We want to add an air-powered, pillar-mounted load balancer with a vacuum gripper to our range, for sheet-metal shops that load flatbed lasers by hand. I expect to sell about 60 a year. One person should pick a sheet off the stack, steer it over the table with a light hand (50 N or so) and set it down level. Rated load is 250 kg. Sheets run from 2 × 1 m to 3 × 1.5 m, and the long ones may not hang free by more than 300 mm beyond the grip at either end.

It has to serve everything from 1 m to 2.3 m from the pillar's centre, all the way round, with the grip face anywhere from 200 mm to 1.4 m above the floor. The sheet must also turn a full circle. Ducts hang at 4.6 m. The base gets 750 mm square on a 200 mm concrete floor, and the machine must stay under 950 kg so a customer's forklift can place it. The only supply is dry air at 6.5 bar from a G1/2 point, no electricity.

Safety matters most. The grip must hold twice the rated load, as EN 13155 asks, right down to the point where it warns. Nobody should be able to drop a sheet in mid-air by a wrong button. If a sheet is lost anyway, the arm may not jump more than 100 mm. If the air fails, the load comes down at no more than 50 mm/s. Parked, the arm stays put against a 150 N sideways push at its end. Build cost should land near €18,000, bought parts included, so don't plan on tooling that 60 a year can't pay for.

---

**What the sheet asks of the arm**

A 250 kg sheet weighs 2,453 N. Gripped 50 mm off its centre, it tilts with 123 N m. A rope or chain balancer on a jib cannot resist that, and the sheet would also swing. So the load hangs on a rigid arm that keeps the tool upright.

At 2.6 m of reach the sheet alone tilts the pillar with 6.4 kN m. I design for 14 kN m, to cover the arm's own weight and rough handling.

**A parallelogram for height, an elbow for reach**

Two links, 1,400 mm between pivots and 210 mm apart, carry an elbow whose axis stays upright. A 1,040 mm forearm swings below it. The links move from 25.1° below level to 37.75° above, which gives 1,451 mm of lift.

Within the heights asked, reach is shortest with the grip at 1.4 m, where the links stand 29° up: 1,400 × cos 29° + 165 + 1,040 = 2,429 mm. Links 150 mm shorter would give about 2,250 mm there and miss the target.

The upper link is a 120 mm square tube that runs on behind the head as a counterweight tail. The lower link has two 40 × 120 mm tubes. At 9 bar the cylinder pushes with 35 kN, 203 mm below their axis. That makes 7.1 kN m, or about 115 MPa in the pair, which S355 takes. The pivots are spherical roller bearings, which tolerate slight misalignment of shafts welded into the links. The lower carriers are bored 1 mm off centre, so turning them levels the elbow.

**One pressure for the whole lift**

The cylinder's foot pivots 188 mm straight below the link pivot. With this geometry the thrust at the tool stays between 521 and 529 N per bar over the whole lift, so one pressure balances a full sheet at any height to within about 60 N. The cylinder needs only 195 mm of stroke.

The sheet takes 2,453 / 523 = 4.7 bar. I estimate 3.1 bar for the empty arm, so 7.8 bar in all. The mains give 6.5. A 1:2 pressure booster therefore charges a 12 litre tank to 10 bar.

A single 160 mm piston at 10 bar gives only 20.1 kN, and 30.4 kN is needed. It would want a 284 mm lever, which drops the cylinder's foot plate into the head block when the arm is low. Two pistons on one rod give 39 kN at 10 bar on the short lever.

The two counterweights, 129 kg together, are worth 694 N at the tool, or 1.3 bar. Without them, holding a full sheet and adding the lever's 1.2 bar to raise it would take 10.3 bar, more than the tank has. Balancing the whole empty arm with iron would take some 300 kg more and break the mass limit.

**When a sheet lets go**

The compressed air already in the cylinder would throw the arm up, and no valve can take it out fast enough. Two hydraulic safety dampers therefore stand between head and tail. They run free at working speed, about 0.4 m/s, and lock above 0.6 m/s at the tool. Their 10 kN each gives at least 3.0 kN at the tool, at the bottom of the lift, against the lost 2,453 N.

If the air fails, a blocking valve shuts the cylinder and a 1.2 mm throttle lets it down. A hose-rupture valve covers a burst tube.

**A pillar that does not lean**

Strength does not decide the column: 14 kN m puts 42 MPa into a 220 × 220 × 6 mm tube. Lean does. The top tilts 0.004 rad, which pulls a full sheet downhill with 10 N. A 160 mm tube of the same wall would lean more than twice as far, and the operator would fight it at the elbow.

The base is 660 mm square with eight M16 bonded anchors, 125 mm deep. If only the two farthest hold, each sees 14 / (0.625 × 2) = 11 kN.

The slew spindle stands still while the arm goes round it, so its bending reverses. At the 100 mm bearing seat that is 143 MPa, more than doubled by the 2 mm fillet beside it, whose fatigue must still be calculated. It is turned from 42CrMo4 in one piece, with fillets and no weld, and bolted under its flange. Air rises through its bore to a rotary union, so slewing has no end stop.

**Elbow and tool axes**

The elbow spindle hangs in two taper roller bearings. The rated load bends its 65 mm shank with about 3.5 kN m, or 130 MPa. A knock of 1.8 kN at the cups, 2.2 m below, adds 4.0 kN m: 277 MPa, too near the 295 where S355 this thick yields. The shank must grow, or take a stronger steel that can be welded into the forearm.

The tool spindle sees knocks. 1.8 kN at the cups, 1.79 m below the lower bearing, gives 152 MPa at 60 mm diameter, and more in the fillet. It is 42CrMo4, induction-hardened there.

A fixed stop would end the tool's turn short of a full circle. A floating ring, pushed round by a 14 mm pin until its roller meets the brake bracket, allows 550°.

**Parking without power**

Nothing drives the upright axes. Each has a disc and the same caliper, set by 2.8 kN of springs and released by air, so it also sets when air is lost. With friction of 0.35 on two faces, the slew brake holds 2 × 0.35 × 2,800 × 0.226 = 443 N m, or 170 N at full reach. The elbow brake holds 275 N at the forearm's end.

**Gripping two sheet sizes**

Four oval cups sit on two cross arms, 1,160 mm long over the cups, and suit the 2 m sheet. Two more sit on ends that fold out for the 3 m sheet. A rigid beam of that length would stick out past the small sheets.

Each cup is 300 × 100 mm, with 257 cm² inside its lip. Four hold 8.2 kN at −0.8 bar and 6.7 kN at −0.65, where the whistle sounds. Cups of 190 cm² would hold twice the load there only with the sheet centred: 50 mm off across the beam, the worst ones carry 736 N and would hold 1,234 N, a factor of 1.7. The beam is welded shut and serves as a 5 litre vacuum reserve.

Release needs two buttons at once, low pressure in the cylinder, and two touch valves that open only when the cups are pressed up by a sheet lying on something.

**Made sixty times a year**

Castings would need patterns that 60 machines do not repay. Plates are laser- or plasma-cut, tubes sawn and drilled, frames MAG-welded. The head is a milled block between two 20 mm plates, and the elbow is built the same way with 15 mm cheeks. Bearing seats are machined, and dowel holes are reamed through the mating pieces together. Cylinder, booster, tank, dampers, valves and cups are bought.

**Hoses**

One conduit carries control air and nine pilot tubes. It runs along the upper link, hangs in a loop at the elbow, follows the forearm and winds down the shaft to the control box. A thinner one feeds the elbow brake.

**Assembly and service**

The column is anchored first, then the spindle and head block go on. One side plate is bolted up, links, cylinder and dampers go in from the open side, and the second plate closes it. The elbow completes the parallelogram, and the rod eye is set for the top of the lift. Forearm, tool, beam and counterweights follow, then air. Every link pivot has a grease nipple. The main cock can be padlocked.

**Check against the brief**

- Load 250 kg: met by calculation. It needs 7.8 bar to hold and 9.0 to raise, of the 10 available; the empty arm's share is an estimate, to be tested.
- Overhang on a 3 m sheet: met, 227 mm.
- Reach: met, 844 mm folded with links level, 2,429 mm with the grip at 1.4 m, where it is shortest within the heights asked. Missed for a 1.5 m wide sheet at 1 m and 200 mm up: its edge is 250 mm from the centre, the gussets' 284, so they must be slimmer.
- All round, and full turn of the sheet: met, endless slew and 550°.
- Grip height: met, 127 to 1,578 mm. At 1.4 m the grips are 1.9 to 2.0 m up, which is awkward and stays open: the handle must come lower.
- Ceiling: met, 4.12 m with the arm raised.
- Base: met, 660 mm; the anchors need 161 mm of the 200 mm floor.
- Mass: about 900 kg by the drawn volumes, close to the 950; suppliers must confirm their parts' weights.
- Air only, 6.5 bar: met.
- Twice the load at the warning: met by calculation, 2.7 with four cups and a centred sheet. 50 mm off across the beam puts 736 N on the worst cups, which hold 0.065 × 25,740 = 1,673 N each, a factor of 2.3, and still 2.1 if the sheet is also 50 mm off along the beam, which adds 71 N.
- Hand force: to be tested.
- Set down level: not shown. The lean alone puts a 3 m sheet 12 mm out, and the arm's sag comes on top.
- No release in mid-air: built into the circuit, to be tested. The folded cups' hand valves get round it: opened by mistake, they let air into the grip, so self-closing ones must replace them.
- Lost sheet: estimated at 60 mm, then a creep; to be tested. Missed in the worst case, a loss at the bottom of the lift with the lever held fully up: its 1.2 bar adds 628 N, and the 3,081 N in all is slightly more than the dampers' 3.0 kN there. Dampers of 13 kN relief each must replace them before release, which gives 3.0 × 1.3 = 3.9 kN. They can be no thicker than the present 36 mm, with the side plates 2 mm away; their rods, the tail and the dampers' bar and axle have to be recalculated for it, the rods against buckling when fully out. The present 16 mm rods would buckle at about 22 kN, only 1.7 times the new load, and thicker ones come too close to the tail, now 2 mm away.
- Air failure: estimated at 33 mm/s, to be tested.
- Parking: 170 N by calculation; pad friction to be tested.
- Cost: not costed, so the €18,000 is unproven until parts and hours are priced. Laser-cut and welded frames, one caliper for three axes and a preset weight knob serve it.

Some weak spots stay open. The operator must set the sheet's weight, since nothing senses it. Set too heavy, the arm can go on rising: the load memory needs a valve that ends its filling once the sheet hangs. The elbow buffers stop a slow swing, but a loaded arm at walking pace crushes them. That one I count as missed: before release, hydraulic shock absorbers sized for a full sheet at that pace must do the stopping, on seats of their own on elbow and forearm, since the buffers sit too close together on the disc, 46 mm apart. They may cost at most 8° of elbow swing, which leaves 983 mm folded, and their seats have to clear the lower link and be calculated for their force. None of the changes due before release is in the model yet: it still has the 10 kN dampers and the elbow buffers. The folded forearm passes the lower link with only about 7 mm at the top, a gap to be recalculated with weld tolerances and sag. A full loaded lift takes 7.6 litres at 7.8 bar, about 67 litres of free air. The tank gives 22 before the supply watch trips at 8.2 bar, so fast full lifts depend on the booster keeping up, and that must be tested. At 0.4 m/s it must give 45 litres in 3.6 s, about 750 l/min; if its data fall short, the tank must grow.

design.py (build123d, millimetres) builds the pieces and their assembly, and ends with product, the parts list, where each made piece names the folder of its shop programs. Its other words: bodies: what moves as one, the first standing still; joins: how the copies of a body hold; joints: a tree, each at 0 in the pose drawn; stops: copies that meet at the end of a range; loops: pins that close a linkage; followers: pushed along until they touch; springs: their two ends; cables: drawn only; order: each copy with the way it comes from, and how far; show: about six seconds of the product at work; stands: false if it is held, hung or bolted down; mounted: what a wall, door or bench holds; slack: loose by nature, but captive; pushed: stays until it is moved on; carries: the load of its use; yearly: how many are made in a year; spec: the ratings, loads, sizes and flows of such a product; drives: what moves each axis; tools: tool points with their payload; tolerances: datums, sizes and fits that matter, by piece. Part 1 of 5:

FILE: design.py
"""Pneumatic column balancer, 250 kg, with counterweights and a folding vacuum beam for sheet."""

import math
from collections import namedtuple
from contextlib import contextmanager
from functools import cache, partial

from build123d import *


Turned = namedtuple("Turned", "outside inside edge fillets", defaults=((), 1, {}))  # steps of (diameter, length) from z = 0, the chamfer, {diameter: radius at its foot}
Tube = namedtuple("Tube", "w h wall r length")  # along x, w across y, h across z
Folded = namedtuple("Folded", "size t legs holes")  # outside sizes; holes are (face, u, v, diameter)
Bearing = namedtuple("Bearing", "bore outside width corner", defaults=(1,))
Valve = namedtuple("Valve", "w h depth low high knob", defaults=(0,))  # low and high: the ports at its two ends

# ---- Axes and pose
COLUMN_H, HEAD_H = 2300, 3347
PIVOT_Z, PIVOT_GAP, CYLINDER_DROP = 2972, 210, 188
LINK_L, ELBOW_X, FOREARM_L = 1400, 165, 1040  # 2,605 of reach
SLEW, LIFT, ELBOW, TOOL = -73, 3, 132, -90
LIFT_LOW, LIFT_HIGH = -25.1, 37.75  # 1,450 of stroke, 4,118 high
ELBOW_SWING, TOOL_SWING = 150, 275

# ---- Threads
PITCH = {4: 0.7, 5: 0.8, 6: 1, 8: 1.25, 10: 1.5, 12: 1.75, 16: 2, 20: 2.5, 24: 3, 9.73: 0.907, 13.16: 1.337, 20.96: 1.814}
G18, G14, G12 = 9.73, 13.16, 20.96  # ISO 228 G1/8, G1/4 and G1/2
CORE = {4: 3.3, 5: 4.2, 6: 5, 8: 6.8, 10: 8.5, 12: 10.2, 16: 14, 20: 17.5, 24: 21, G18: 8.8, G14: 11.8, G12: 19}
CLEAR = {4: 4.5, 5: 5.5, 6: 6.6, 8: 9, 10: 11, 12: 13.5, 16: 17.5, 20: 21, G12: 21.5}

# ---- Fits of the bearing seats: m5 on shafts, N7 in housings, and g6 under the cone that a nut sets
SHAFT_FIT, SEAT_FIT, SLIDING_FIT, RELIEF_RAMP = 0.02, -0.04, -0.02, 2
SEAL_OVER = 0.3  # the press allowance of a shaft seal, ISO 6194
DOWEL_OVER, DOWEL_SEAT = 0.01, -0.02  # dowels are m6; where they are pressed, the hole is cut by a stock undersize reamer

# ---- Column
BASE_W, BASE_T, BASE_R, BASE_VENT = 660, 20, 20, 40
ANCHOR_INSET, ANCHOR_ALONG, ANCHOR_HOLE = 35, (-240, 55), 18
FLANGE_D, FLANGE_T, FLANGE_BORE, FLANGE_PCD = 350, 30, 190, 290
KEEPER_AT = (88, 131)  # four smaller bolts that keep the disc
COLUMN = Tube(220, 220, 6, 25, COLUMN_H - FLANGE_T - BASE_T)
GUSSET_L, GUSSET_H, GUSSET_T, GUSSET_TIP = 215, 440, 12, 18
INLET_Z, INLET_HOLE, INLET_GAP = 2220, 28, 2
INLET_SHOULDER_D = 26  # the inlet's stem tightens on the drop elbow with the sealing face of a G1/2 stud
DISC_T, SLEW_DISC_D, ELBOW_DISC_D, TOOL_DISC_D = 6, 484, 330, 284
FOOT_D, FOOT_T, FOOT_BORE, FOOT_CHAMFER, FOOT_COUNTERBORE, FOOT_SINK = 332, 39, 120.1, 3.5, 26, 17

# ---- Slew bearing
SLEW_BEARING, SLEW_SEAL = Bearing(100, 150, 32, 2), Bearing(120, 150, 12)  # 32020 X
FOOT_Z = COLUMN_H + DISC_T
SLEW_SPINDLE = Turned([(180, 30), (120, 66), (100 + SHAFT_FIT, 33), (99, 118), (100 + SLIDING_FIT, 31), (92, 3), (95, 23)],  # ends in M95 x 2
                      fillets={120: 3, 100 + SHAFT_FIT: SLEW_BEARING.corner})
SLEW_SPINDLE_Z, SPINDLE_PCD, SPINDLE_BOLTS = FOOT_Z - SLEW_SPINDLE.outside[0][1], 152, 12  # its head is bolted under the flange
SLEW_NUT, SLEW_WASHER, SLEW_KEYWAY = Bearing(95, 125, 17), Bearing(95, 133, 1.75), (16, 4)  # KM 19 and MB 19; the keyway's width and depth
BLOCK_W, BLOCK_H, BLOCK_Z = 180, 230, 2355
BLOCK_BORE = Turned((), [(150 + SEAT_FIT, 49), (138, 121), (150 + SEAT_FIT, 60)])
SLEW_CAP, SLEW_CAP_PCD = Turned([(149.85, 3), (176, 10), (72, 16)], [(56, 29)], 0.5), 164

# ---- Head
PLATE_T, PLATE_BACK, PLATE_Z = 20, -160, 2365
SIDE_Y = BLOCK_W / 2 + PLATE_T
BLOCK_BOLT_X, BLOCK_BOLT_Z, BLOCK_DOWEL_Z, BLOCK_DOWEL_D, BLOCK_SUNK_Z = 68, 2400, 2460, 16, 2545
ROOF_BACK, ROOF_FRONT, ROOF_T, ROOF_Z, ROOF_BOLTS = -130, 64, 25, 3320, (-30, 50)
TIE_BAR, TIE_BARS = Turned([(40, BLOCK_W)]), [(-108, 2920), (-108, 2760)]

# ---- Link pivots
PIVOT_BEARING, FOOT_BEARING = Bearing(40, 80, 23), Bearing(30, 62, 20)  # 22208 E and 22206 E, with C3 clearance as both rings are pressed
PIVOT_SEAL, FOOT_SEAL, SHIM_T, NILOS_T = Bearing(40, 68, 6), Bearing(30, 52, 5), 0.5, 0.3
PIVOT_SHAFT, FOOT_SHAFT = (Turned([(b.bore + SHAFT_FIT, 35.3), (49.7, 173.4), (b.bore + SHAFT_FIT, 35.3)]) for b in (PIVOT_BEARING, FOOT_BEARING))
PIVOT_HOLE, SPIGOT_L, WELD_GAP = 50, 23, 0.4
CARRIER, CARRIER_SEAT, CARRIER_PCD = Turned([(94.9, SPIGOT_L), (130, 12)], [(80 + SEAT_FIT, 23 + SHIM_T), (68, 12 - SHIM_T)], 0.8), 95, 112
SMALL_CARRIER, SMALL_SEAT, SMALL_PCD = Turned([(71.9, SPIGOT_L), (100, 11)], [(62 + SEAT_FIT, 20 + SHIM_T), (52, 14 - SHIM_T)], 0.8), 72, 86
RING_HOLES, ECCENTRIC = 20, 1  # turning a pair of lower carriers by one hole tilts the elbow's axis 0.08 degrees
NIPPLE_ANGLE, NIPPLE_Z = -18, 28  # the grease comes in between bearing and seal

# ---- Links
TAIL_L, WEIGHT_X, WEIGHT_Z, CAP_T = 830, -770, -25, 3
UPPER_TUBE = Tube(120, 120, 5, 10, TAIL_L + LINK_L + 55)
WEIGHT = Turned([(285, 130)], [(31, 130)], 3)
WEIGHT_BAR, WEIGHT_THREAD_L, WEIGHT_BAR_HOLE = Turned([(30, 446)], (), 1.5), 45, 30.4  # M30 x 2 at both ends
THIN_CLIPS, THICK_CLIPS = (267, 782), (420, 1080)
STUB, STUB_BACK, STUB_UP = Tube(140, 120, 6, 12, 530), 50, 8  # it lies above its pivot, clear of the cylinder's foot
BOOM_TUBE, BOOM_X, BOOM_Z, BOOM_TILT, BOOM_VENT = Tube(40, 120, 4, 8, 985), 245, 4, 2, (57, 22, 20)
CROSS_TUBE, CROSS_AT = Tube(120, 100, 6, 9, STUB.w), (480, 925)
BOOM_PLATE_H, BOOM_PLATE_T, BOOM_NOTCH = 134, 10, (130, 6)  # the upper link comes down into its notch
BOOM_CORNER = (25, 13)  # cut from each lower corner of that plate, where the folded forearm passes
NOSE_W, NOSE_H, NOSE_WALL, NOSE_END, NOSE_DROP = 160, 120, 5, 42, 6
LUG_ROOT, LUG_TIP, LUG_L, LUG_T, LUG_GAP, LUG_WEB_L = 100, 72, 184, 15, 44, 60
LUG_PAD_T = 12
ROD_PIN_AT, ROD_PIN_D = (922, -203), 35  # along the boom and below it
ROD_PIN = Turned([(42, 3), (34.97, 74.5), (33, 1.6), (34.97, 4)], (), 0.8)  # groove to DIN 471

# ---- Lift cylinder, 160 x 195, with the mounting sizes of ISO 15552
CYLINDER_BORE, CYLINDER_SQUARE, TIE_SQUARE, ROD_D, EYE_L = 160, 176, 140, 40, 125
EYE_ADJUST = 6  # either way; the eye is set for the top of the lift at assembly, and the links stay clear for as much beyond it
FOOT_PLATE_X, FOOT_PLATE_T, EAR_R, EAR_T, EAR_Y = 98, 12, 42, 20, 25
CYLINDER_X, COVER_L, BARREL_L = FOOT_PLATE_X + FOOT_PLATE_T, 55, 510
STROKE, PISTON_L, PISTON_RECESS, PARTITION_T, CUSHION_D, CUSHION_L = 195, 35, 8, 29, 54, 30  # two pistons in tandem

# ---- Two dampers between the tail and the head, which catch the arm if a sheet is lost
DAMPER_Y, DAMPER_FOOT, DAMPER_ARM, DAMPER_CLOSED, DAMPER_STROKE = 70, (-138, 2545), 220, 494, 250
DAMPER_D, DAMPER_BORE, DAMPER_ROD_D, DAMPER_NECK, DAMPER_BODY_L, DAMPER_EYE = 36, 30, 16, 45, 345, Bearing(20, 50, 16)
DAMPER_JOURNAL, DAMPER_PLAY, DAMPER_INSIDE = DAMPER_EYE.bore - 0.06, 0.2, 2 * DAMPER_Y - DAMPER_EYE.width - 0.2
DAMPER_BAR_END, DAMPER_BAR_HOLE = [(DAMPER_JOURNAL, 3), (19, 1.3), (DAMPER_JOURNAL, DAMPER_EYE.width + DAMPER_PLAY)], 30.4  # groove to DIN 471
DAMPER_BAR = Turned([*DAMPER_BAR_END, (30, DAMPER_INSIDE), *DAMPER_BAR_END[::-1]], (), 0.8)
DAMPER_AXLE = Turned([(DAMPER_JOURNAL, SIDE_Y - DAMPER_INSIDE / 2 - 1), (30, DAMPER_INSIDE), (DAMPER_JOURNAL, SIDE_Y - DAMPER_INSIDE / 2 - 1)], (), 0.8)
DAMPER_SLEEVE = Turned([(30, (BLOCK_W - DAMPER_INSIDE) / 2 - DAMPER_EYE.width - DAMPER_PLAY)], (), 0.5)

# ---- Elbow; heights from the lower pivot
CHEEK_T = 15
CHEEK = [(-74, -50), (-52, -68), (242, -68), (258, -50), (258, 136), (62, 290), (-46, 290), (-74, 256)]
ELBOW_BLOCK_L, ELBOW_BLOCK_H, ELBOW_BLOCK_Z = 180, 175, -60
ELBOW_BLOCK_W = 2 * (SIDE_Y - CHEEK_T)
CHEEK_BOLTS = [(ELBOW_X + x, z) for x in (-72, 72) for z in (-42, 97)]
CHEEK_DOWELS = [(ELBOW_X + 38, 97), (ELBOW_X - 44, -42)]
ELBOW_BEARING, ELBOW_SEAL = Bearing(65, 100, 23, 1.5), Bearing(80, 100, 10)  # 32013 X
ELBOW_BORE = Turned((), [(100 + SEAT_FIT, 37), (92, 95), (100 + SEAT_FIT, 43)])
HUB_D, HUB_T, HUB_PCD, HUB_DOWEL_D = 125, 14, 104, 10  # the flange under the brake disc
HUB_FILLET, ELBOW_DISC_CHAMFER = 6, 4.5  # the spindle's fillet lies within the disc, below the seal ring
ELBOW_SPINDLE = Turned([(74.8, 128), (90, 23), (HUB_D, HUB_T), (65 + SHAFT_FIT, 66), (64, 91), (65 + SLIDING_FIT, 23), (57, 3), (60, 15)],  # ends in M60 x 2
                       fillets={65 + SHAFT_FIT: HUB_FILLET})
ELBOW_SPINDLE_Z = -253
SEAL_RING = Turned([(80, 36)], [(65.15, 36)])
ELBOW_HIGH, ELBOW_NUT, ELBOW_WASHER, ELBOW_KEYWAY = 95, Bearing(60, 80, 11), Bearing(60, 86, 1.5), (9, 3)  # KM 12 and MB 12, which lock it every 0.03 mm
ELBOW_COVER, ELBOW_COVER_PCD = Turned([(99.85, 3), (130, 10), (52, 65)], [(40, 66)]), 114
ELBOW_DISC_Z, ELBOW_DISC_BORE, BUFFER_R, BUFFER_D, BUFFER_H = -88, 68.4, 150, 28, 16
STOP_PIN = Turned([(26, 3), (15, BUFFER_H)], [(10.2, 3 + BUFFER_H)], 0.5)  # the sleeve inside each buffer

# ---- Forearm and tool swivel
FOREARM_END, FOREARM_Z, HUB_HOLE = 58, -185, 75
FOREARM = Tube(100, 120, 5, 10, FOREARM_L + 2 * FOREARM_END)
FOREARM_CLIP, JUNCTION_X, JUNCTION_Z, JUNCTION_HOLES = (400, -152), 805, -167, (-32, 32)
NECK, NECK_Z = Turned([(67.85, 4), (130, 20), (80, 56), (90, 20), (74.8, 123)], [(50, 150)]), -345
SWIVEL, SWIVEL_Z, SWIVEL_PCD, SWIVEL_FLAT = Turned([(112, 82), (130, 49)], [(95 + SEAT_FIT, 37), (86, 6), (62, 44), (68 + SEAT_FIT, 44)]), -472, 110, 62
MAIN_BEARING, TOOL_BEARING, TOOL_SEAL = Bearing(60, 95, 23, 1.5), Bearing(40, 68, 19), Bearing(68, 95, 10)  # 32012 X below and 32008 X above
TOOL_SPINDLE = Turned([(39.9, 12), (122, 16), (TOOL_SEAL.bore, 25), (60 + SHAFT_FIT, 24), (58, 40), (40 + SLIDING_FIT, 25), (32.5, 3), (35, 13)],  # ends in M35 x 1.5
                      fillets={TOOL_SEAL.bore: 2, 60 + SHAFT_FIT: MAIN_BEARING.corner, 40 + SLIDING_FIT: 3})
TOOL_SPINDLE_Z, TOOL_NUT, TOOL_WASHER, TOOL_KEYWAY = -511, Bearing(35, 52, 8), Bearing(35, 57, 1.25), (7, 3)  # KM 7 and MB 7
TOOL_DISC_Z, SHAFT_FLANGE_D, SHAFT_FLANGE_T, SHAFT_PCD, SHAFT_BOLT_ANGLE, PILOT_HOLE = -505, 125, 20, 106, 14, 40.3
DOG_BORE, DOG_HUB, DOG_TAB_R, DOG_ARM_W, DOG_R, DOG_T, DOG_Z, ROLLER_D = 68.6, 84, 60, 32, 100, 10, -483, 44  # floating stop ring
DOG_PIN_R, DOG_PIN_D, DOG_PIN_L, DOG_PIN_PLAY, DOG_PIN_ANGLE, DOG_CHAMFER = 50, 14, 28, 0.1, -45, 2

# ---- Brakes; x from the caliper's inner face, z from the top of the disc
CALIPER_L, CALIPER_W, CALIPER_T, CALIPER_Z = 94, 80, 25, 5
JAW_X, JAW_BACK, JAW_Z, JAW_SCREW = 24, 73, -22, (84, 26)
PAD_X, PAD_D, PAD_T, PAD_GAP, BRAKE_STROKE = 46, 32, 3, 0.4, 0.8  # the fixed pad is faced to its gap at assembly
BRAKE_W, BRAKE_H, BRAKE_SQUARE = 72, 55, 56
BRACKET_Z, BODY_SCREWS = 3, [(-14, 17.5), (14, 17.5)]
ELBOW_BRACKET_T, ELBOW_BRACKET_SCREWS = 10, [(y, z) for y in (-26, 26) for z in (45, 71)]
TOOL_BRACKET_W, TOOL_BRACKET_TOP, TOOL_BRACKET_T, TOOL_BRACKET_SCREWS = 56, 157, 15, [(y, z) for y in (-12, 12) for z in (118, 143)]
WING_W, WING_LOW, WING_HIGH, WING_END = 100, 28, 48, 74  # the dog ring's roller strikes these wings
SLEW_BRACKET_W, SLEW_BRACKET_TOP, SLEW_BRACKET_T = 60, 180, 9.8  # behind the head
GUIDE_Z, GUIDE_D, GUIDE_L, GUIDE_THREAD_L, GUIDE_SEAT_D, GUIDE_SEAT, GUIDE_PLAY, GUIDE_TRAVEL = (120, 162), 12, 16, 16, 12.05, 6, 0.2, 2
BRAKE_SPACER_L, BRAKE_SPACER_H, SPACER_COUNTERBORE, SPACER_SINK, SPACER_SCREWS = 80, 100, 15, 9, [(y, z) for y in (-19, 19) for z in (108, 174)]

# ---- Shaft and handle
SHAFT_TOP, SHAFT_CLIPS = TOOL_DISC_Z - SHAFT_FLANGE_T, (-960, -1415)
SHAFT = Tube(80, 80, 4, 8, 1225)
BEAM_TOP, CLAMP_L, CLAMP_W, CLAMP_T, CLAMP_BOLTS = -2044, 250, 125, 8, (110, 48)
STEM, STEM_BOLTS, STEM_TEE_Z = Tube(70, 70, 4, 8, 400), (-1665, -1725), -1990
SLEEVE, SLEEVE_Z, SLEEVE_PLAY, LEVER_INSET = Tube(90, 90, 4, 8, 132), -1635, 1, 20
HANDLE_Z, HANDLE_Y, YOKE_L, YOKE_H, YOKE_T, YOKE_BOLT_X = -1566, -600, 150, 50, 10, 58
SOCKET, REACH, OUTRIGGER, HANDLEBAR = Tube(40, 40, 2, 4, 100), Tube(35, 35, 2, 4, 400), Tube(40, 40, 2, 4, 280), Tube(40, 40, 2, 4, 411)
REACH_Y, REACH_BOLTS, HANDLEBAR_X = -60, (-110, -380), -243
GRIP_BLOCK, GRIP_CAP_T = Tube(75, 50, 3, 6, 84), 6
GRIP_X, GRIP_STEM_D, GRIP_STEM_WALL, GRIP_END, GRIP_L = 212, 22, 2, -1760, 115
BOX_BOLT_X, BOX_ACCESS, BAR_VENT_X, BOX_STUDS = 90, 12, 70, [(x, y) for x in (-143, 143) for y in (-64, 64)]
BUTTONS, BRAKE_BUTTON_AT = [(-116, -35), (112, -35)], (112, 32)  # release, left and right; stop
SELECTOR_AT, LOAD_KNOB_AT = (-40, -25), (35, -25)  # start and grip; the sheet's weight
JOYSTICK_AT, GAUGE_AT, PANEL_HOLE = (-116, 30), (56, 28), 22.5
EJECTOR_AT, BOX_ENTRY, WHISTLE_AT, SPARE_HOLES = (-22, 45), (-118, 66), (0, 62), [(-40, 62), (40, 62)]

# ---- Vacuum beam
BEAM = Tube(60, 60, 3, 6, 1732)
BEAM_CAP_IN, RESERVE_X, HOSE_CLIP_AT = 4, -170, (585, -25)
HINGE_X, HINGE_UP, HINGE_HOLE, HINGE_T, KNUCKLE_T, KNUCKLE_R = 883, 17, 12.3, 5, 4, 14
HINGE_CHEEK = [(-83, -80), (17, -80), (17, 8), (10, 15), (-35, 15), (-83, -15)]
BEAM_END, END_CUP_X, REST_D, REST_H = Tube(50, 60, 3, 6, 392), 340, 30, 15
CROSS_ARM, CROSS_ARM_X, CROSS_CUP_Y, ARM_DISC_D, ARM_DISC_T = Tube(60, 30, 3, 6, 560), 430, 250, 130, 6
HOLLOW_BOLT, HOLLOW_BOLT_HEAD, CRUSH_SLEEVE_D = Turned([(36, 12), (20, 126)], (), 1.5), 30, 28
BUSH_D, BUSH_FLANGE, BUSH_SHORT, BUSH_LONG, LINER = 30, 4, 52, 118, Bearing(16, 18, 15)
CUP_TRAVEL, SPRING_L, SPRING_FREE, SPRING_D, SPRING_WIRE, SPRING_COILS = 18, 42, 68, 27, 1.6, 8  # 11 to 19 N, less than lifts a folding end
COLLAR, COLLAR_SLOT, PLUNGER_Z, PLUNGER_X, PLUNGER_LUG = Turned([(34, 32)]), (6.2, 13), 27, 22, (12, 24, 38)
CUP_L, CUP_W, CUP_H, CUP_PLATE_T, CUP_BOSS_H, CUP_PORT_X = 300, 100, 26, 8, 13, 75  # 257 cm2 inside the lip

TOUCH_X, TOUCH_L, TOUCH_FOOT_T, TOUCH_EARS = -29, 50, 4, (-16, 16)  # under each cross arm, behind one cup's stem

# ---- Air supply on the head
TANK_D, TANK_H, TANK_X, TANK_Y, TANK_Z, TANK_BOSS, TANK_PORTS = 235, 340, -120, -268, 3080, 8, ((0, 18), (-135, -35))  # the ports' angles and heights
TANK_NECK_D, TANK_NECK_L, TANK_PLAY = 30, 14, 3
RAIL_W, RAIL_T, RAIL_L, RAIL_Z, STRAP_SCREWS, STAY_SCREWS = 80, 30, 440, 2900, (2940, 3130), (3292, 3322)
STRAP_W, STRAP_T, STRAP_H, STAY_H, STRAP_LEG, STRAP_Y = 60, 4, 300, 74, 156, -SIDE_Y - RAIL_T
STRAP_Z, STAY_Z = TANK_Z - TANK_H / 2 - TANK_BOSS - STRAP_T + STRAP_H / 2, TANK_Z + TANK_H / 2 + TANK_BOSS + TANK_PLAY + STAY_H / 2
STRAP, STAY = (Folded((STRAP_W, height), STRAP_T, {"-y": STRAP_LEG}, [*(("base", 0, z - middle, CLEAR[8]) for z in screws), ("-y", 0, STRAP_Y - TANK_Y, TANK_NECK_D + 1)])
               for height, middle, screws in ((STRAP_H, STRAP_Z, STRAP_SCREWS), (STAY_H, STAY_Z, STAY_SCREWS)))
BOOSTER_X, BOOSTER_Y, BOOSTER_Z, BOOSTER_W, BOOSTER_L, BOOSTER_FEET = -92, -244, 2526, 128, 404, 40
BOOSTER_TAPS = {"regulator": 30, "tank": 60, "mains": 90}  # heights of the push-in ports toward the head: two on its outlet, one on its inlet
BOOSTER_IN, BOOSTER_OUT, FILTER_ANGLE, FILTER_OUT, FILTER_UP = (-28, 0), (42, 40), -123, 75, 52
SHELF_T, SHELF_H, SHELF_SCREWS = 5, 105, (35, 32)
SHELF = Folded((120, SHELF_H), SHELF_T, {"-y": 192},
               [*(("base", s * SHELF_SCREWS[0], SHELF_SCREWS[1], CLEAR[8]) for s in (-1, 1)),
                *(("-y", s * BOOSTER_FEET, -SIDE_Y - BOOSTER_Y + k * BOOSTER_FEET, CLEAR[8]) for s in (-1, 1) for k in (-1, 1))])
SHELF_Z = BOOSTER_Z - SHELF_T + SHELF_H / 2
PILOT_X, PILOT_Z, PILOT_SCREWS = -138, 2480, (-22, 22)

# ---- Cabinets; u runs toward the tail, v upward
SHEET_T, SPACER_L, DOOR_H, DOOR_GAP, BIG_ENTRY, SMALL_ENTRY = 1.5, 20, 16, 2, 32, 16
TOUCH_ENTRY = ("-y", 134, 80, SMALL_ENTRY)  # in the control box's floor, for the tubes to the touch valves
CABINET_X, CABINET_Z, CABINET_D, CABINET_POSTS = -75, 3010, 139.5, [(u, v) for u in (-125, 65) for v in (-105, 105)]
BRAKE_BOX_X, BRAKE_BOX_Z, BRAKE_BOX_D, BRAKE_BOX_POSTS = -115, 2545, 134.5, [(u, v) for u in (-95, 25) for v in (-95, 95)]
DOOR_GAUGE_AT, DOOR_COCK_AT = (60, 65), (60, -20)
CABINET_ENTRIES = {"conduit": ("-x", 166, 55, BIG_ENTRY), "cylinder": ("-x", -150, 75, BIG_ENTRY),
                   "tank": ("-y", 100, 33.5, BIG_ENTRY), "control air": ("-y", -10, 75, SMALL_ENTRY), "brake pilot": ("-y", -35, 80, SMALL_ENTRY)}
BRAKE_BOX_ENTRIES = {"control air": ("+y", -50, 55, SMALL_ENTRY), "brake pilot": ("+y", -75, 60, SMALL_ENTRY),
                     "conduit": ("+x", 70, 40, BIG_ENTRY), "slew brake": ("+x", -70, 40, SMALL_ENTRY), "regulator": ("+x", -20, 40, SMALL_ENTRY), "booster": ("+x", 20, 70, SMALL_ENTRY)}

# ---- Valves, on mounting plates and screwed on from the front. A "through" port passes on the inlet, or the port that it names
VALVES = {"Supply block": Valve(56, 50, 40, (), ("booster", "trim", "empty")),
          "Empty regulator": Valve(50, 50, 50, ("in",), ("out",), 56),
          "Trim relay": Valve(50, 50, 40, ("load", "out", "supply"), ("up", "down", "empty")),
          "Volume booster": Valve(76, 76, 70, ("supply",), ("out", "pilot"), 30),
          "Blocking valve": Valve(54, 50, 40, ("out", "pilot through", "sense"), ("pilot", "in")),
          "Selector valve": Valve(48, 50, 40, ("pilot", "pilot through"), ("in", "out")),
          "Release valve": Valve(48, 50, 40, ("sense",), ("out", "in"), 25),
          "Lowering valve": Valve(40, 24, 24, ("pilot", "through"), ("pilot through", "in")),
          "Load valve": Valve(40, 24, 24, ("in", "out"), ("pilot", "pilot through")),
          "Load memory": Valve(48, 110, 48, ("in", "clear", "out"), ("clear through",)),
          "Down valve": Valve(40, 24, 24, ("lever", "buttons", "buttons through", "out"), ()),
          "Air manifold": Valve(48, 30, 34, ("brakes", "in", "switch"), ("handle", "gauge")),
          "Brake valve": Valve(48, 70, 40, ("slew",), ("pilot", "in", "elbow")),
          "Supply switch": Valve(40, 24, 24, ("in", "sense"), ("alarm", "ready")),
          "Mains valve": Valve(40, 24, 24, ("pilot through", "in"), ("pilot", "out")),
          "Dump valve": Valve(40, 24, 24, (), ("grip", "mains", "through", "in")),
          "Handle manifold": Valve(40, 24, 24, ("in",), ("buttons", "lever", "run")),
          "Grip valve": Valve(40, 24, 24, ("vent", "switch", "ejector"), ("reset", "in", "set")),
          "Start valve": Valve(40, 24, 24, ("in",), ("out", "through", "set")),
          "Vacuum switch": Valve(40, 24, 24, ("gauge", "loss", "through", "whistle"), ("sense", "in", "alarm")),
          "Loss switch": Valve(40, 24, 24, (), ("out", "sense", "in", "through"))}
EAR_OUT, VALVE_FOOT_T, PORT_Z, PORT_L, VALVE_PLATE_T, VALVE_PLATE_INSET = 7, 5, 24, 10, 8, 8
CABINET_VALVES = {"Supply block": (100, -150), "Empty regulator": (103, 40), "Trim relay": (20, 175), "Volume booster": (5, 45), "Blocking valve": (-82, -45),
                  "Selector valve": (5, -95), "Release valve": (5, -195), "Lowering valve": (-85, -185), "Load valve": (-88, 55), "Load memory": (103, 160), "Down valve": (-70, 222)}
BRAKE_BOX_VALVES = {"Air manifold": (-35, 60), "Brake valve": (-35, -45), "Supply switch": (55, 45), "Mains valve": (70, -35), "Dump valve": (72, -115)}
CONTROL_VALVES = {"Handle manifold": ("-y", 72, 54), "Vacuum switch": ("-y", -35, 54), "Loss switch": ("-y", -118, 54),  # on the floor and the roof of the box
                  "Grip valve": ("+y", 35, 54), "Start valve": ("+y", -50, 54)}


def box_of(size, depth, holes):
    return Folded(size, SHEET_T, dict.fromkeys(("+x", "-x", "+y", "-y"), depth), holes)


def door_of(box, holes):
    """A shallow tray that laps over the box; it is turned over about y, so u changes its sign."""
    return box_of(tuple(v + 2 * SHEET_T + 1 for v in box.size), DOOR_H, [("base", -u, v, d) for u, v, d in holes])


def valve_ears(name):
    return [s * (VALVES[name].w / 2 + EAR_OUT) for s in (-1, 1)]


CABINET = box_of((300, 500), CABINET_D, [*(("base", *p, CLEAR[8]) for p in CABINET_POSTS), *CABINET_ENTRIES.values()])
CABINET_DOOR = door_of(CABINET, [(*p, CLEAR[8]) for p in CABINET_POSTS])
BRAKE_BOX = box_of((250, 280), BRAKE_BOX_D, [*(("base", *p, CLEAR[8]) for p in BRAKE_BOX_POSTS), *BRAKE_BOX_ENTRIES.values()])
BRAKE_BOX_DOOR = door_of(BRAKE_BOX, [*((*p, CLEAR[8]) for p in BRAKE_BOX_POSTS), (*DOOR_GAUGE_AT, PANEL_HOLE), (*DOOR_COCK_AT, PANEL_HOLE)])
CONTROL_D = 104.5
CONTROL_BOX = box_of((310, 155), CONTROL_D, [
    *(("base", -x, y, PANEL_HOLE) for x, y in (*BUTTONS, BRAKE_BUTTON_AT, SELECTOR_AT, LOAD_KNOB_AT, JOYSTICK_AT, GAUGE_AT)), *(("base", *p, 4) for p in BOX_STUDS),
    *((face, u, v + ear, CLEAR[5]) for name, (face, u, v) in CONTROL_VALVES.items() for ear in valve_ears(name)), *(("-x", *p, PANEL_HOLE) for p in (WHISTLE_AT, *SPARE_HOLES)),
    *(("+y", s * BOX_BOLT_X, HANDLEBAR.w / 2, CLEAR[6]) for s in (-1, 1)), ("-y", -EJECTOR_AT[0], EJECTOR_AT[1], PANEL_HOLE), TOUCH_ENTRY,
    ("+y", -BOX_ENTRY[0], BOX_ENTRY[1], BIG_ENTRY)])
CONTROL_LID = door_of(CONTROL_BOX, [(*p, CLEAR[4]) for p in BOX_STUDS])


def bushing(d, bore, length):
    return Turned([(d, length)], [(bore, length)], 0.5)


# ---- Sizes that follow from those above
X, Y, Z = Vector(1, 0, 0), Vector(0, 1, 0), Vector(0, 0, 1)
UP, DOWN = (Align.CENTER, Align.CENTER, Align.MIN), (Align.CENTER, Align.CENTER, Align.MAX)
CUT, SIDES, UPRIGHT, FLIP = Mode.SUBTRACT, (-1, 1), Rot(0, -90, 0), Rot(180, 0, 0)
BOOM_IN_LINK = Pos(BOOM_X, 0, BOOM_Z) * Rot(0, -BOOM_TILT, 0)
TELESCOPE_PLAY = 0.4  # bushes are welded through the inner tubes and dressed, and the bolts draw the outer ones onto them
STEM_BUSH = bushing(16, 10.2, SHAFT.h - 2 * SHAFT.wall - TELESCOPE_PLAY)
REACH_BUSH = Turned([(14, SOCKET.h - 2 * SOCKET.wall - TELESCOPE_PLAY)], (), 0.5)
HINGE_PLAY = 0.8  # between the cheeks; the paint takes 0.2, and tube and welding up to 0.6
HINGE_BARREL = bushing(20, 12.05, BEAM.w - HINGE_PLAY)
NOSE_ROOT = BOOM_TUBE.length + BOOM_PLATE_T
NOSE_RUN = (BOOM_IN_LINK.inverse() * Pos(LINK_L, 0, 0)).position - X * NOSE_ROOT + Z * NOSE_DROP
NOSE_ANGLE = math.degrees(math.atan2(-NOSE_RUN.Z, NOSE_RUN.X))
NOSE = Tube(NOSE_W, NOSE_H, NOSE_WALL, 10, NOSE_RUN.length + NOSE_END)
BUFFER_ANGLE = 180 - ELBOW_SWING - math.degrees(math.asin((CALIPER_W + BUFFER_D) / 2 / BUFFER_R))
DOG_ANGLE = 360 - TOOL_SWING - math.degrees(math.asin((WING_W + ROLLER_D) / 2 / DOG_R))  # from the ring's arm to the pin that pushes it
REST_EDGE = Vector(END_CUP_X - COLLAR.outside[0][0] / 2 + COLLAR.edge, 0, BUSH_FLANGE + COLLAR.outside[0][1] - HINGE_UP)
FOLD = 180 - math.degrees(math.atan2(REST_EDGE.Z, REST_EDGE.X) + math.asin((REST_H - HINGE_UP) / REST_EDGE.length))  # the collar lies on its rubber rest
REST_X = HINGE_X - END_CUP_X + 5


def guide_bush(length, arm):
    """The flange lies on the arm, and a circlip DIN 471 below it."""
    seat, groove = arm.h + 0.5, 1.6
    return Turned([(BUSH_D - 0.1, length - seat - groove), (28.6, groove), (BUSH_D + 0.06, seat), (36, BUSH_FLANGE)], [(LINER.outside, length + BUSH_FLANGE)], 0.5)


def cup_stem(length):
    """M12 at both ends; the collar of 22 guides the spring and ends the stroke."""
    return Turned([(12, 15), (9.5, 3), (22, SPRING_L - CUP_TRAVEL), (LINER.bore - 0.07, CUP_TRAVEL + length + BUSH_FLANGE), (9.5, 3), (12, 13)], (), 0.8)


# ---- Materials and finishes
S355, S235, C45, DC01, ALUMINIUM = "structural steel S355", "mild steel S235", "steel C45", "steel DC01", "aluminium 6061-T6"
GREEN, YELLOW, GOLD, BLUE, GREY = "#35b52c paint", "#e3d32a paint", "#f0a60a paint", "#143f96 paint", "#c9cbc6 paint"
ZINC, STEEL, BLACK, RUBBER = "zinc steel", "steel", "black plastic", "black rubber"
PIECES, MAKERS = {}, {}


def piece(name, **facts):
    """Enters a piece in the parts list."""
    def enter(make):
        PIECES[name], MAKERS[name] = facts, cache(make)
        return MAKERS[name]
    return enter


def made(name, material, finish, **more):
    return piece(name, **{"folder": name.lower().replace(" ", "_"), "material": material, "finish": finish, **more})


def bought(name, sold_as, finish, material="steel", **more):
    return piece(name, bought=sold_as, finish=finish, material=material, **more)


def thread(male, d, start, end, pitch=None):
    """A thread between two heights on the z axis, or between two points."""
    ends = [(0, 0, p) if isinstance(p, (int, float)) else tuple(p) for p in (start, end)]
    return {"male": male, "d": d, "pitch": pitch or PITCH[d], "from": ends[0], "to": ends[1]}


# ---- Features that many pieces share
def on(point, way, x=None):
    """A place on a face: z points out of the face."""
    return Location(Plane(point, x_dir=x, z_dir=way))


def ring(pcd, count, first, z=0, way=Z):
    return [Rot(0, 0, first + 360 * k / count) * on((pcd / 2, 0, z), way, X) for k in range(count)]


def length_of(steps):
    return sum(length for _, length in steps)


def is_relief(steps, k):
    """A step just under its two neighbours, between two bearing seats."""
    return 0 < k < len(steps) - 1 and steps[k][1] >= 2 * RELIEF_RAMP and all(0 < steps[near][0] - steps[k][0] < 1.3 for near in (k - 1, k + 1))


def contour(steps, edge, way):
    """The (radius, z) points of a stepped outside (way 1) or bore (way -1). Outer corners are chamfered, but for the lip of a groove; a relief has ramps."""
    sizes, points, z = [d for d, _ in steps], [], 0
    groove = lambda k: way > 0 and 0 < k < len(sizes) - 1 and sizes[k] < min(sizes[k - 1], sizes[k + 1])
    for k, (d, length) in enumerate(steps):
        for near, at, into in ((k - 1, z, 1), (k + 1, z + length, -1)):
            other = 2 * near - k if groove(near) else near
            drop = way * (d - sizes[other]) / 2 if 0 <= other < len(sizes) else math.inf
            c = round(min(edge, 0.4 * drop), 2) if drop > 0 and not is_relief(steps, near) else 0
            points += [(d / 2 - way * c, at), (d / 2, at + into * c)][::into] if c else [(d / 2, at + into * RELIEF_RAMP * is_relief(steps, k))]
        z += length
    return points


def spin(points, mode=Mode.ADD, y=0):
    """Revolves a half section of (radius, z) points about z, or about an axis beside it."""
    revolve(Face(Wire.make_polygon([(r, y, z) for r, z in points])), Axis((0, y, 0), Z), mode=mode)


def turn(shape, eccentric=0):
    """Adds the turned outside and cuts the bore."""
    if shape.outside:
        spin([(0, 0), *contour(shape.outside, shape.edge, 1), (0, length_of(shape.outside))])
    for d, radius in shape.fillets.items():
        fillet(edges().filter_by(GeomType.CIRCLE).filter_by(lambda e: math.isclose(e.radius, d / 2)).sort_by(Axis.Z)[0], radius)
    if shape.inside:
        depth, points = length_of(shape.inside), contour(shape.inside, shape.edge, -1)
        blind = depth < length_of(shape.outside)
        spin([(0, 0), *(points[:-2] + [(shape.inside[-1][0] / 2, depth)] if blind else points), (0, depth)], CUT, eccentric)


def keyway_start(shape):
    """The middle of its round end lies where the thread begins."""
    return length_of(shape.outside[:-1])


def keyway(shape, width, depth):
    """For the tab of a lock washer, along the thread at a spindle's end."""
    d, length = shape.outside[-1]
    with BuildSketch(Plane((d / 2 - depth, 0, keyway_start(shape) + length), x_dir=Z, z_dir=X)) as slot:
        SlotCenterToCenter(2 * length, width)
    extrude(slot.sketch, 2 * depth, mode=CUT)


def hollow_section(tube, start=0):
    with BuildSketch(Plane.YZ.offset(start)) as section:
        RectangleRounded(tube.w, tube.h, tube.r)
        RectangleRounded(tube.w - 2 * tube.wall, tube.h - 2 * tube.wall, tube.r - tube.wall, mode=CUT)
    return section.sketch


def drilled(d, depth, places):
    with Locations(*places):
        Cylinder(d / 2, depth, align=DOWN, mode=CUT)


def tapped(size, depth, places):
    """A blind thread, drilled three pitches deeper."""
    drilled(size, depth, places)
    drilled(CORE[size], depth + 3 * PITCH[size], places)


def countersunk(size, depth, places):
    """For ISO 10642."""
    drilled(CLEAR[size], depth, places)
    with Locations(*places):
        Cone(CLEAR[size] / 2, 1.12 * size, 1.12 * size - CLEAR[size] / 2, align=DOWN, mode=CUT)


def across(tube, way, d, *at, walls=2):
    """Holes through a tube from the side `way`, at x or at (x, offset)."""
    size, aside = (tube.w, Z) if way.Y else (tube.h, Y)
    spots = [p if isinstance(p, tuple) else (p, 0) for p in at]
    drilled(d, size if walls == 2 else tube.wall + 1, [on(X * x + aside * v + way * size / 2, way) for x, v in spots])


def hexagon(flats, z0, z1, mode=Mode.ADD):
    extrude(Face(Wire.make_polygon([(X * flats / math.sqrt(3)).rotate(Axis.Z, 60 * k) + Z * z0 for k in range(6)])), z1 - z0, Z, mode=mode)


def rod(d, start, end, mode=Mode.ADD):
    start, end = (Z * p if isinstance(p, (int, float)) else Vector(p) for p in (start, end))
    with Locations(on(start, end - start)):
        Cylinder(d / 2, (end - start).length, align=UP, mode=mode)


def block(low, high, mode=Mode.ADD):
    with Locations(low):
        Box(*(Vector(high) - Vector(low)), align=Align.MIN, mode=mode)


LEG_WAYS = {"+x": X, "-x": -X, "+y": Y, "-y": -Y}


def bend_radius(sheet):
    return sheet.t if sheet.t < 3 else 1.5 * sheet.t


def flat_reach(sheet, leg):
    """From the middle of the base to where it ends, or where its bend begins."""
    return sheet.size["xy".index(leg[1])] / 2 - (bend_radius(sheet) + sheet.t) * (leg in sheet.legs)


def sheet_place(sheet, face, u, v):
    """A place on the outside of a folded piece; on a leg, u runs along the bend and v up from the base."""
    if face == "base":
        return on((u, v, 0), -Z, X)
    way, along = LEG_WAYS[face], Y if "x" in face else X
    return on(way * sheet.size["xy".index(face[1])] / 2 + along * u + Z * v, way, along)


def fold(sheet):
    """A base with legs folded up; four legs meet corner to corner."""
    t, r = sheet.t, bend_radius(sheet)
    block((-flat_reach(sheet, "-x"), -flat_reach(sheet, "-y"), 0), (flat_reach(sheet, "+x"), flat_reach(sheet, "+y"), t))
    for leg, height in sheet.legs.items():
        way, half, root = LEG_WAYS[leg], flat_reach(sheet, "+y" if "x" in leg else "+x"), flat_reach(sheet, leg)
        side = Plane(way * root, x_dir=way, z_dir=way.cross(Z))
        with BuildSketch(side) as bend:
            with Locations((0, r + t)):
                Circle(r + t)
                Circle(r, mode=CUT)
            Rectangle(r + t, r + t, align=Align.MIN, mode=Mode.INTERSECT)
            with Locations((r, r + t)):
                Rectangle(t, height - r - t, align=Align.MIN)
        extrude(bend.sketch, half, both=True)
        if len(sheet.legs) == 4:
            with BuildSketch(side) as wings:
                with Locations((r, r + 2 * t)):
                    Rectangle(t, height - r - 2 * t, align=Align.MIN)
            extrude(wings.sketch, half + r - 0.3, both=True)
    for face, u, v, d in sheet.holes:
        drilled(d, t + 0.5, [sheet_place(sheet, face, u, v)])


# ======== Column
ANCHORS = [Rot(0, 0, 90 * k) * Pos(x, ANCHOR_INSET - BASE_W / 2, BASE_T) for k in range(4) for x in ANCHOR_ALONG]
FLANGE_BOLTS = ring(FLANGE_PCD, 8, 22.5)
KEEPERS = [Pos(a * KEEPER_AT[0], b * KEEPER_AT[1], 0) for a in SIDES for b in SIDES]


@made("Base plate", S355, GREEN)
def make_base_plate():
    with BuildPart() as part:
        with BuildSketch():
            RectangleRounded(BASE_W, BASE_W, BASE_R)
            Circle(BASE_VENT / 2, mode=CUT)  # vents the column
        extrude(amount=BASE_T)
        drilled(ANCHOR_HOLE, BASE_T, ANCHORS)
    return part.part


@made("Column", S355, GREEN)
def make_column():
    with BuildPart() as part:
        extrude(hollow_section(COLUMN), COLUMN.length)
        across(COLUMN, Z, INLET_HOLE, INLET_Z - BASE_T, walls=1)
    return part.part


@made("Gusset", S355, GREEN)
def make_gusset():
    with BuildPart() as part:
        with BuildSketch():
            Polygon((12, 0), (GUSSET_L, 0), (GUSSET_L, GUSSET_TIP), (GUSSET_TIP, GUSSET_H), (0, GUSSET_H), (0, 12), align=None)
        extrude(amount=GUSSET_T)
    return part.part


def flange_disc(d, bore, t, keeper):
    """The plates under the spindle's flange; their bore makes room for the spindle's head."""
    with BuildPart() as part:
        Cylinder(d / 2, t, align=UP)
        rod(bore, 0, t, CUT)
        drilled(CLEAR[16], t, [Pos(0, 0, t) * p for p in FLANGE_BOLTS])
        drilled(keeper, t, [Pos(0, 0, t) * p for p in KEEPERS])
    return part.part


@made("Column flange", S355, GREEN)
def make_column_flange():
    return flange_disc(FLANGE_D, FLANGE_BORE, FLANGE_T, CLEAR[10])


@made("Slew disc", S355, ZINC)
def make_slew_disc():
    return flange_disc(SLEW_DISC_D, FLANGE_BORE, DISC_T, CLEAR[10])


@made("Spindle flange", S355, GREEN)
def make_spindle_flange():
    with BuildPart() as part:
        Cylinder(FOOT_D / 2, FOOT_T, align=UP)
        with Locations(FLIP):
            CounterSinkHole(FOOT_BORE / 2, FOOT_BORE / 2 + FOOT_CHAMFER, FOOT_T, 90)
        tapped(12, 28, ring(SPINDLE_PCD, SPINDLE_BOLTS, 0, 0, -Z))
        with Locations(*(Pos(0, 0, FOOT_T) * p for p in FLANGE_BOLTS)):
            CounterBoreHole(CLEAR[16] / 2, FOOT_COUNTERBORE / 2, FOOT_SINK)
        drilled(10, FOOT_T, [Pos(0, 0, FOOT_T) * p for p in KEEPERS])
    return part.part


@made("Slew spindle", "alloy steel 42CrMo4", STEEL)
def make_slew_spindle():
    """It bends both ways as the arm goes round, so it has fillets and no weld. The air rises through its bore, which has G1/2 at both ends."""
    head, height = SLEW_SPINDLE.outside[0][1], length_of(SLEW_SPINDLE.outside)
    with BuildPart() as part:
        turn(SLEW_SPINDLE)
        keyway(SLEW_SPINDLE, *SLEW_KEYWAY)
        drilled(CLEAR[12], head, ring(SPINDLE_PCD, SPINDLE_BOLTS, 0, head))
        rod(CORE[G12], 0, height, CUT)
        drilled(G12, 18, [on((0, 0, 0), -Z), Pos(0, 0, height)])
    return part.part


# ======== Head
def pair_of(y, *spots):
    """Places on both flanks at the given (x, z)."""
    return [on((x, s * y, z), Y * s, X) for s in SIDES for x, z in spots]


def block_pair(z):
    return [(s * BLOCK_BOLT_X, z) for s in SIDES]


@made("Head block", S355, GREEN)
def make_head_block():
    flanks = lambda z: pair_of(BLOCK_W / 2, *block_pair(z - BLOCK_Z))
    with BuildPart() as part:
        Box(BLOCK_W, BLOCK_W, BLOCK_H, align=UP)
        turn(BLOCK_BORE)
        tapped(16, 24, flanks(BLOCK_BOLT_Z))
        tapped(12, 24, flanks(BLOCK_SUNK_Z))
        drilled(BLOCK_DOWEL_D + DOWEL_SEAT, 24, flanks(BLOCK_DOWEL_Z))
        tapped(6, 13, ring(SLEW_CAP_PCD, 4, 45, BLOCK_H))
        tapped(8, 16, [on((-BLOCK_W / 2, y, FOOT_Z + z - BLOCK_Z), -X) for y, z in SPACER_SCREWS])
    return part.part


@made("Slew cap", ALUMINIUM, "aluminium")
def make_slew_cap():
    with BuildPart() as part:
        turn(SLEW_CAP)
        drilled(CLEAR[6], SLEW_CAP.outside[1][1], ring(SLEW_CAP_PCD, 4, 45, length_of(SLEW_CAP.outside[:2])))
    return part.part


LINK_SEATS = [(0, -ECCENTRIC), (0, PIVOT_GAP)]


def carrier_holes(spots, seat, pcd, t):
    for x, y in spots:
        drilled(seat, t, [Pos(x, y, t)])
        drilled(6, t, [Pos(x, y, t) * p for p in ring(pcd, 4, 45)])


SHELF_HOLES = [(BOOSTER_X + s * SHELF_SCREWS[0], SHELF_Z + SHELF_SCREWS[1]) for s in SIDES]
CABINET_HOLES = [(CABINET_X - u, CABINET_Z + v) for u, v in CABINET_POSTS]
BRAKE_BOX_HOLES = [(BRAKE_BOX_X - u, BRAKE_BOX_Z + v) for u, v in BRAKE_BOX_POSTS]

ROOF_HOLES = [(x, ROOF_Z + ROOF_T / 2) for x in ROOF_BOLTS]
SUNK_HOLES = [*block_pair(BLOCK_SUNK_Z), *TIE_BARS]  # flush screws


def head_plate(outer, threads):
    """The origin is at the lower link's pivot; outer tells which face looks outward."""
    face = lambda spots: [on((x, z - PIVOT_Z, PLATE_T * (outer > 0)), Z * outer) for x, z in spots]
    with BuildPart() as part:
        with BuildSketch() as outline:
            with Locations((PLATE_BACK, PLATE_Z - PIVOT_Z)):
                Rectangle(BLOCK_W / 2 - PLATE_BACK, HEAD_H - PLATE_Z, align=Align.MIN)
            chamfer(outline.vertices(), 8)
        extrude(amount=PLATE_T)
        carrier_holes(LINK_SEATS, CARRIER_SEAT, CARRIER_PCD, PLATE_T)
        carrier_holes([(0, -CYLINDER_DROP)], SMALL_SEAT, SMALL_PCD, PLATE_T)
        drilled(CLEAR[16], PLATE_T, face(block_pair(BLOCK_BOLT_Z)))
        drilled(BLOCK_DOWEL_D, PLATE_T, face(block_pair(BLOCK_DOWEL_Z)))
        drilled(CLEAR[12], PLATE_T, face(ROOF_HOLES))
        drilled(DAMPER_EYE.bore, PLATE_T, face([DAMPER_FOOT]))
        countersunk(12, PLATE_T, face(SUNK_HOLES))
        for size, spots in threads.items():
            drilled(size, PLATE_T, face(spots))
    return part.part


@made("Tank side plate", S355, GREEN)
def make_tank_side_plate():
    return head_plate(1, {8: [*((TANK_X, z) for z in (*STRAP_SCREWS, *STAY_SCREWS)), *SHELF_HOLES], 5: [(PILOT_X, PILOT_Z + z) for z in PILOT_SCREWS]})


@made("Cabinet side plate", S355, GREEN)
def make_cabinet_side_plate():
    return head_plate(-1, {8: CABINET_HOLES + BRAKE_BOX_HOLES})


@made("Head roof", S355, GREEN)
def make_head_roof():
    with BuildPart() as part:
        block((ROOF_BACK, -BLOCK_W / 2, 0), (ROOF_FRONT, BLOCK_W / 2, ROOF_T))
        tapped(12, 24, pair_of(BLOCK_W / 2, *((x, ROOF_T / 2) for x in ROOF_BOLTS)))
    return part.part


@made("Tie bar", S355, GREEN)
def make_tie_bar():
    with BuildPart() as part:
        turn(TIE_BAR)
        tapped(12, 24, [on((0, 0, 0), -Z), Pos(0, 0, BLOCK_W)])
    return part.part


# ======== Pivots and links
def grease_port(shape, opposite=False):
    return Rot(0, 0, NIPPLE_ANGLE + 180 * opposite) * on((shape.outside[1][0] / 2, 0, NIPPLE_Z), X, Z)


def carrier(shape, pcd, holes=4, eccentric=0):
    """An eccentric one has two grease ports, so that one can be reached however it is turned."""
    (flange, t), ports = shape.outside[1], [grease_port(shape, k) for k in range(2 if eccentric else 1)]
    with BuildPart() as part:
        turn(shape, eccentric)
        drilled(CLEAR[6], t, ring(pcd, holes, 45, length_of(shape.outside)))
        drilled(6, 8, ports)
        drilled(CORE[6], (flange - shape.inside[1][0]) / 2 + 1 + eccentric, ports)
    return part.part


@made("Upper carrier", C45, ZINC)
def make_upper_carrier():
    return carrier(CARRIER, CARRIER_PCD)


@made("Lower carrier", C45, ZINC)
def make_lower_carrier():
    return carrier(CARRIER, CARRIER_PCD, RING_HOLES, ECCENTRIC)


@made("Cylinder carrier", C45, ZINC)
def make_cylinder_carrier():
    return carrier(SMALL_CARRIER, SMALL_PCD)


@made("Pivot shaft", S355, STEEL)
def make_pivot_shaft():
    with BuildPart() as part:
        turn(PIVOT_SHAFT)
    return part.part


@made("Foot shaft", S355, STEEL)
def make_foot_shaft():
    with BuildPart() as part:
        turn(FOOT_SHAFT)
    return part.part


CLIP_ARM = {16: 17, 26: 23}  # from a conduit to the screw of its clip


@made("Upper link", S355, GREEN)
def make_upper_link():
    with BuildPart() as part:
        extrude(hollow_section(UPPER_TUBE), UPPER_TUBE.length)
        across(UPPER_TUBE, Y, PIVOT_HOLE, TAIL_L, TAIL_L + LINK_L)
        across(UPPER_TUBE, Y, WEIGHT_BAR_HOLE, (TAIL_L + WEIGHT_X, WEIGHT_Z))
        across(UPPER_TUBE, Y, DAMPER_BAR_HOLE, TAIL_L - DAMPER_ARM)
        across(UPPER_TUBE, -Y, 4, *((TAIL_L + x, 10 + CLIP_ARM[16]) for x in THIN_CLIPS), walls=1)
        across(UPPER_TUBE, Y, 4, *((TAIL_L + x, CLIP_ARM[26]) for x in THICK_CLIPS), walls=1)
    return part.part


def tube_cap(tube, t=CAP_T):
    """It covers half of the wall, which leaves a corner for the weld."""
    with BuildPart() as part:
        with BuildSketch():
            RectangleRounded(tube.w - tube.wall, tube.h - tube.wall, tube.r - tube.wall / 2)
        extrude(amount=t)
    return part.part


@made("Upper link cap", S235, GREEN)
def make_upper_link_cap():
    return tube_cap(UPPER_TUBE)


@made("Counterweight", S235, GREEN)
def make_counterweight():
    with BuildPart() as part:
        turn(WEIGHT)
    return part.part


@made("Weight bar", S355, STEEL)
def make_weight_bar():
    with BuildPart() as part:
        turn(WEIGHT_BAR)
    return part.part


@made("Damper bar", S355, STEEL)
def make_damper_bar():
    """Welded through the tail."""
    with BuildPart() as part:
        turn(DAMPER_BAR)
    return part.part


@made("Damper axle", "alloy steel 42CrMo4", ZINC)
def make_damper_axle():
    """It lies in both side plates."""
    with BuildPart() as part:
        turn(DAMPER_AXLE)
    return part.part


@made("Damper sleeve", S235, ZINC)
def make_damper_sleeve():
    height = length_of(DAMPER_SLEEVE.outside)
    with BuildPart() as part:
        turn(DAMPER_SLEEVE)
        rod(CLEAR[20], 0, height, CUT)
    return part.part


@made("Link stub", S355, GREEN)
def make_link_stub():
    with BuildPart() as part:
        extrude(hollow_section(STUB), STUB.length)
        across(STUB, Y, PIVOT_HOLE, (STUB_BACK, -STUB_UP))
    return part.part


@made("Stub cap", S235, GREEN)
def make_stub_cap():
    return tube_cap(STUB)


@made("Boom tube", S355, GREEN)
def make_boom_tube():
    with BuildPart() as part:
        extrude(hollow_section(BOOM_TUBE), BOOM_TUBE.length)
        across(BOOM_TUBE, Y, BOOM_VENT[2], BOOM_VENT[:2])
    return part.part


@made("Boom cap", S235, GREEN)
def make_boom_cap():
    return tube_cap(BOOM_TUBE)


@made("Cross tube", S355, GREEN)
def make_cross_tube():
    with BuildPart() as part:
        extrude(hollow_section(CROSS_TUBE), CROSS_TUBE.length)
        across(CROSS_TUBE, Z, 6, CROSS_TUBE.length / 2, walls=1)  # vent
    return part.part


@made("Boom plate", S355, GREEN)
def make_boom_plate():
    side, top = STUB.w / 2 + BOOM_TUBE.w, BOOM_PLATE_H / 2
    half = [(side - BOOM_CORNER[0], -top), (side, BOOM_CORNER[1] - top), (side, top)]
    with BuildPart() as part:
        with BuildSketch() as outline:
            Polygon(*half, *((-x, y) for x, y in reversed(half)), align=None)
            fillet(outline.vertices().group_by(Axis.Y)[1], BOOM_TUBE.r)
            fillet(outline.vertices().group_by(Axis.Y)[-1], 6)
            with Locations((0, top)):
                RectangleRounded(BOOM_NOTCH[0], 2 * BOOM_NOTCH[1], 3, mode=CUT)
        extrude(amount=BOOM_PLATE_T)
    return part.part


@made("Link nose", S355, GREEN)
def make_link_nose():
    with BuildPart() as part:
        extrude(hollow_section(NOSE, -NOSE_H), NOSE.length + NOSE_H)
        split(bisect_by=Plane((0, 0, 0), z_dir=X.rotate(Axis.Y, -NOSE_ANGLE)), keep=Keep.TOP)
        across(NOSE, Y, PIVOT_HOLE, NOSE_RUN.length)
    return part.part


@made("Lug pad", S355, GREEN)
def make_lug_pad():
    """It leads the cylinder's thrust into the webs of the cross tube and into both boom tubes."""
    with BuildPart() as part:
        Box(CROSS_TUBE.w, STUB.w, LUG_PAD_T, align=UP)
    return part.part


@made("Cylinder lug", S355, GREEN)
def make_cylinder_lug():
    """The origin is at the pin."""
    root, middle = -ROD_PIN_AT[1] - CROSS_TUBE.h / 2 - LUG_PAD_T, CROSS_AT[1] - ROD_PIN_AT[0]
    with BuildPart() as part:
        with BuildSketch() as outline:
            Polygon((-LUG_TIP / 2, root - LUG_L), (LUG_TIP / 2 + middle, root - LUG_L), (middle + LUG_ROOT / 2, root), (middle - LUG_ROOT / 2, root), align=None)
            fillet(outline.vertices().sort_by(Axis.Y)[:2], 8)
            Circle(ROD_PIN_D / 2, mode=CUT)
        extrude(amount=LUG_T)
    return part.part


@made("Lug web", S355, GREEN)
def make_lug_web():
    with BuildPart() as part:
        Box(LUG_GAP, LUG_WEB_L, BOOM_PLATE_T, align=UP)
    return part.part


@made("Rod pin", "alloy steel 42CrMo4", ZINC)
def make_rod_pin():
    with BuildPart() as part:
        turn(ROD_PIN)
    return part.part


TIE_RODS = [(a * TIE_SQUARE / 2, b * TIE_SQUARE / 2) for a in SIDES for b in SIDES]


@made("Cylinder foot", S355, ZINC)
def make_cylinder_foot():
    """Its holes are those of an ISO 15552 cylinder of 160 bore."""
    with BuildPart() as part:
        with BuildSketch():
            RectangleRounded(CYLINDER_SQUARE, CYLINDER_SQUARE, 14)
            with Locations(*TIE_RODS):
                Circle(CLEAR[16] / 2, mode=CUT)
        extrude(amount=FOOT_PLATE_T)
    return part.part


@made("Cylinder ear", S355, ZINC)
def make_cylinder_ear():
    with BuildPart() as part:
        with BuildSketch():
            Circle(EAR_R)
            Rectangle(FOOT_PLATE_X, 2 * EAR_R, align=(Align.MIN, Align.CENTER))
            Circle(PIVOT_HOLE / 2, mode=CUT)
        extrude(amount=EAR_T)
    return part.part


# ======== Elbow
@made("Elbow cheek", S355, GREEN)
def make_elbow_cheek():
    with BuildPart() as part:
        with BuildSketch():
            Polygon(*CHEEK, align=None)
        extrude(amount=CHEEK_T)
        carrier_holes(LINK_SEATS, CARRIER_SEAT, CARRIER_PCD, CHEEK_T)
        drilled(CLEAR[12], CHEEK_T, [Pos(x, z, CHEEK_T) for x, z in CHEEK_BOLTS])
        drilled(10, CHEEK_T, [Pos(x, z, CHEEK_T) for x, z in CHEEK_DOWELS])
    return part.part


@made("Elbow block", S355, GREEN)
def make_elbow_block():
    flanks = lambda spots: pair_of(ELBOW_BLOCK_W / 2, *((x - ELBOW_X, z - ELBOW_BLOCK_Z) for x, z in spots))
    with BuildPart() as part:
        Box(ELBOW_BLOCK_L, ELBOW_BLOCK_W, ELBOW_BLOCK_H, align=UP)
        turn(ELBOW_BORE)
        tapped(12, 24, flanks(CHEEK_BOLTS))
        drilled(10 + DOWEL_SEAT, 19, flanks(CHEEK_DOWELS))
        tapped(6, 13, ring(ELBOW_COVER_PCD, 4, 0, ELBOW_BLOCK_H))
        tapped(10, 23, [on((ELBOW_BLOCK_L / 2, y, ELBOW_DISC_Z + DISC_T + z - ELBOW_BLOCK_Z), X) for y, z in ELBOW_BRACKET_SCREWS])
    return part.part


HUB_DOWELS, HUB_SCREWS = (ring(HUB_PCD, 4, first) for first in (0, 45))


@made("Elbow spindle", S355, GREEN)
def make_elbow_spindle():
    face = Pos(0, 0, ELBOW_DISC_Z - ELBOW_SPINDLE_Z)
    with BuildPart() as part:
        turn(ELBOW_SPINDLE)
        keyway(ELBOW_SPINDLE, *ELBOW_KEYWAY)
        drilled(HUB_DOWEL_D + DOWEL_SEAT, HUB_T, [face * p for p in HUB_DOWELS])
        drilled(10, HUB_T, [face * p for p in HUB_SCREWS])
    return part.part


ELBOW_BUFFERS = [Rot(0, 0, 180 + s * BUFFER_ANGLE) * Pos(BUFFER_R, 0, 0) for s in SIDES]
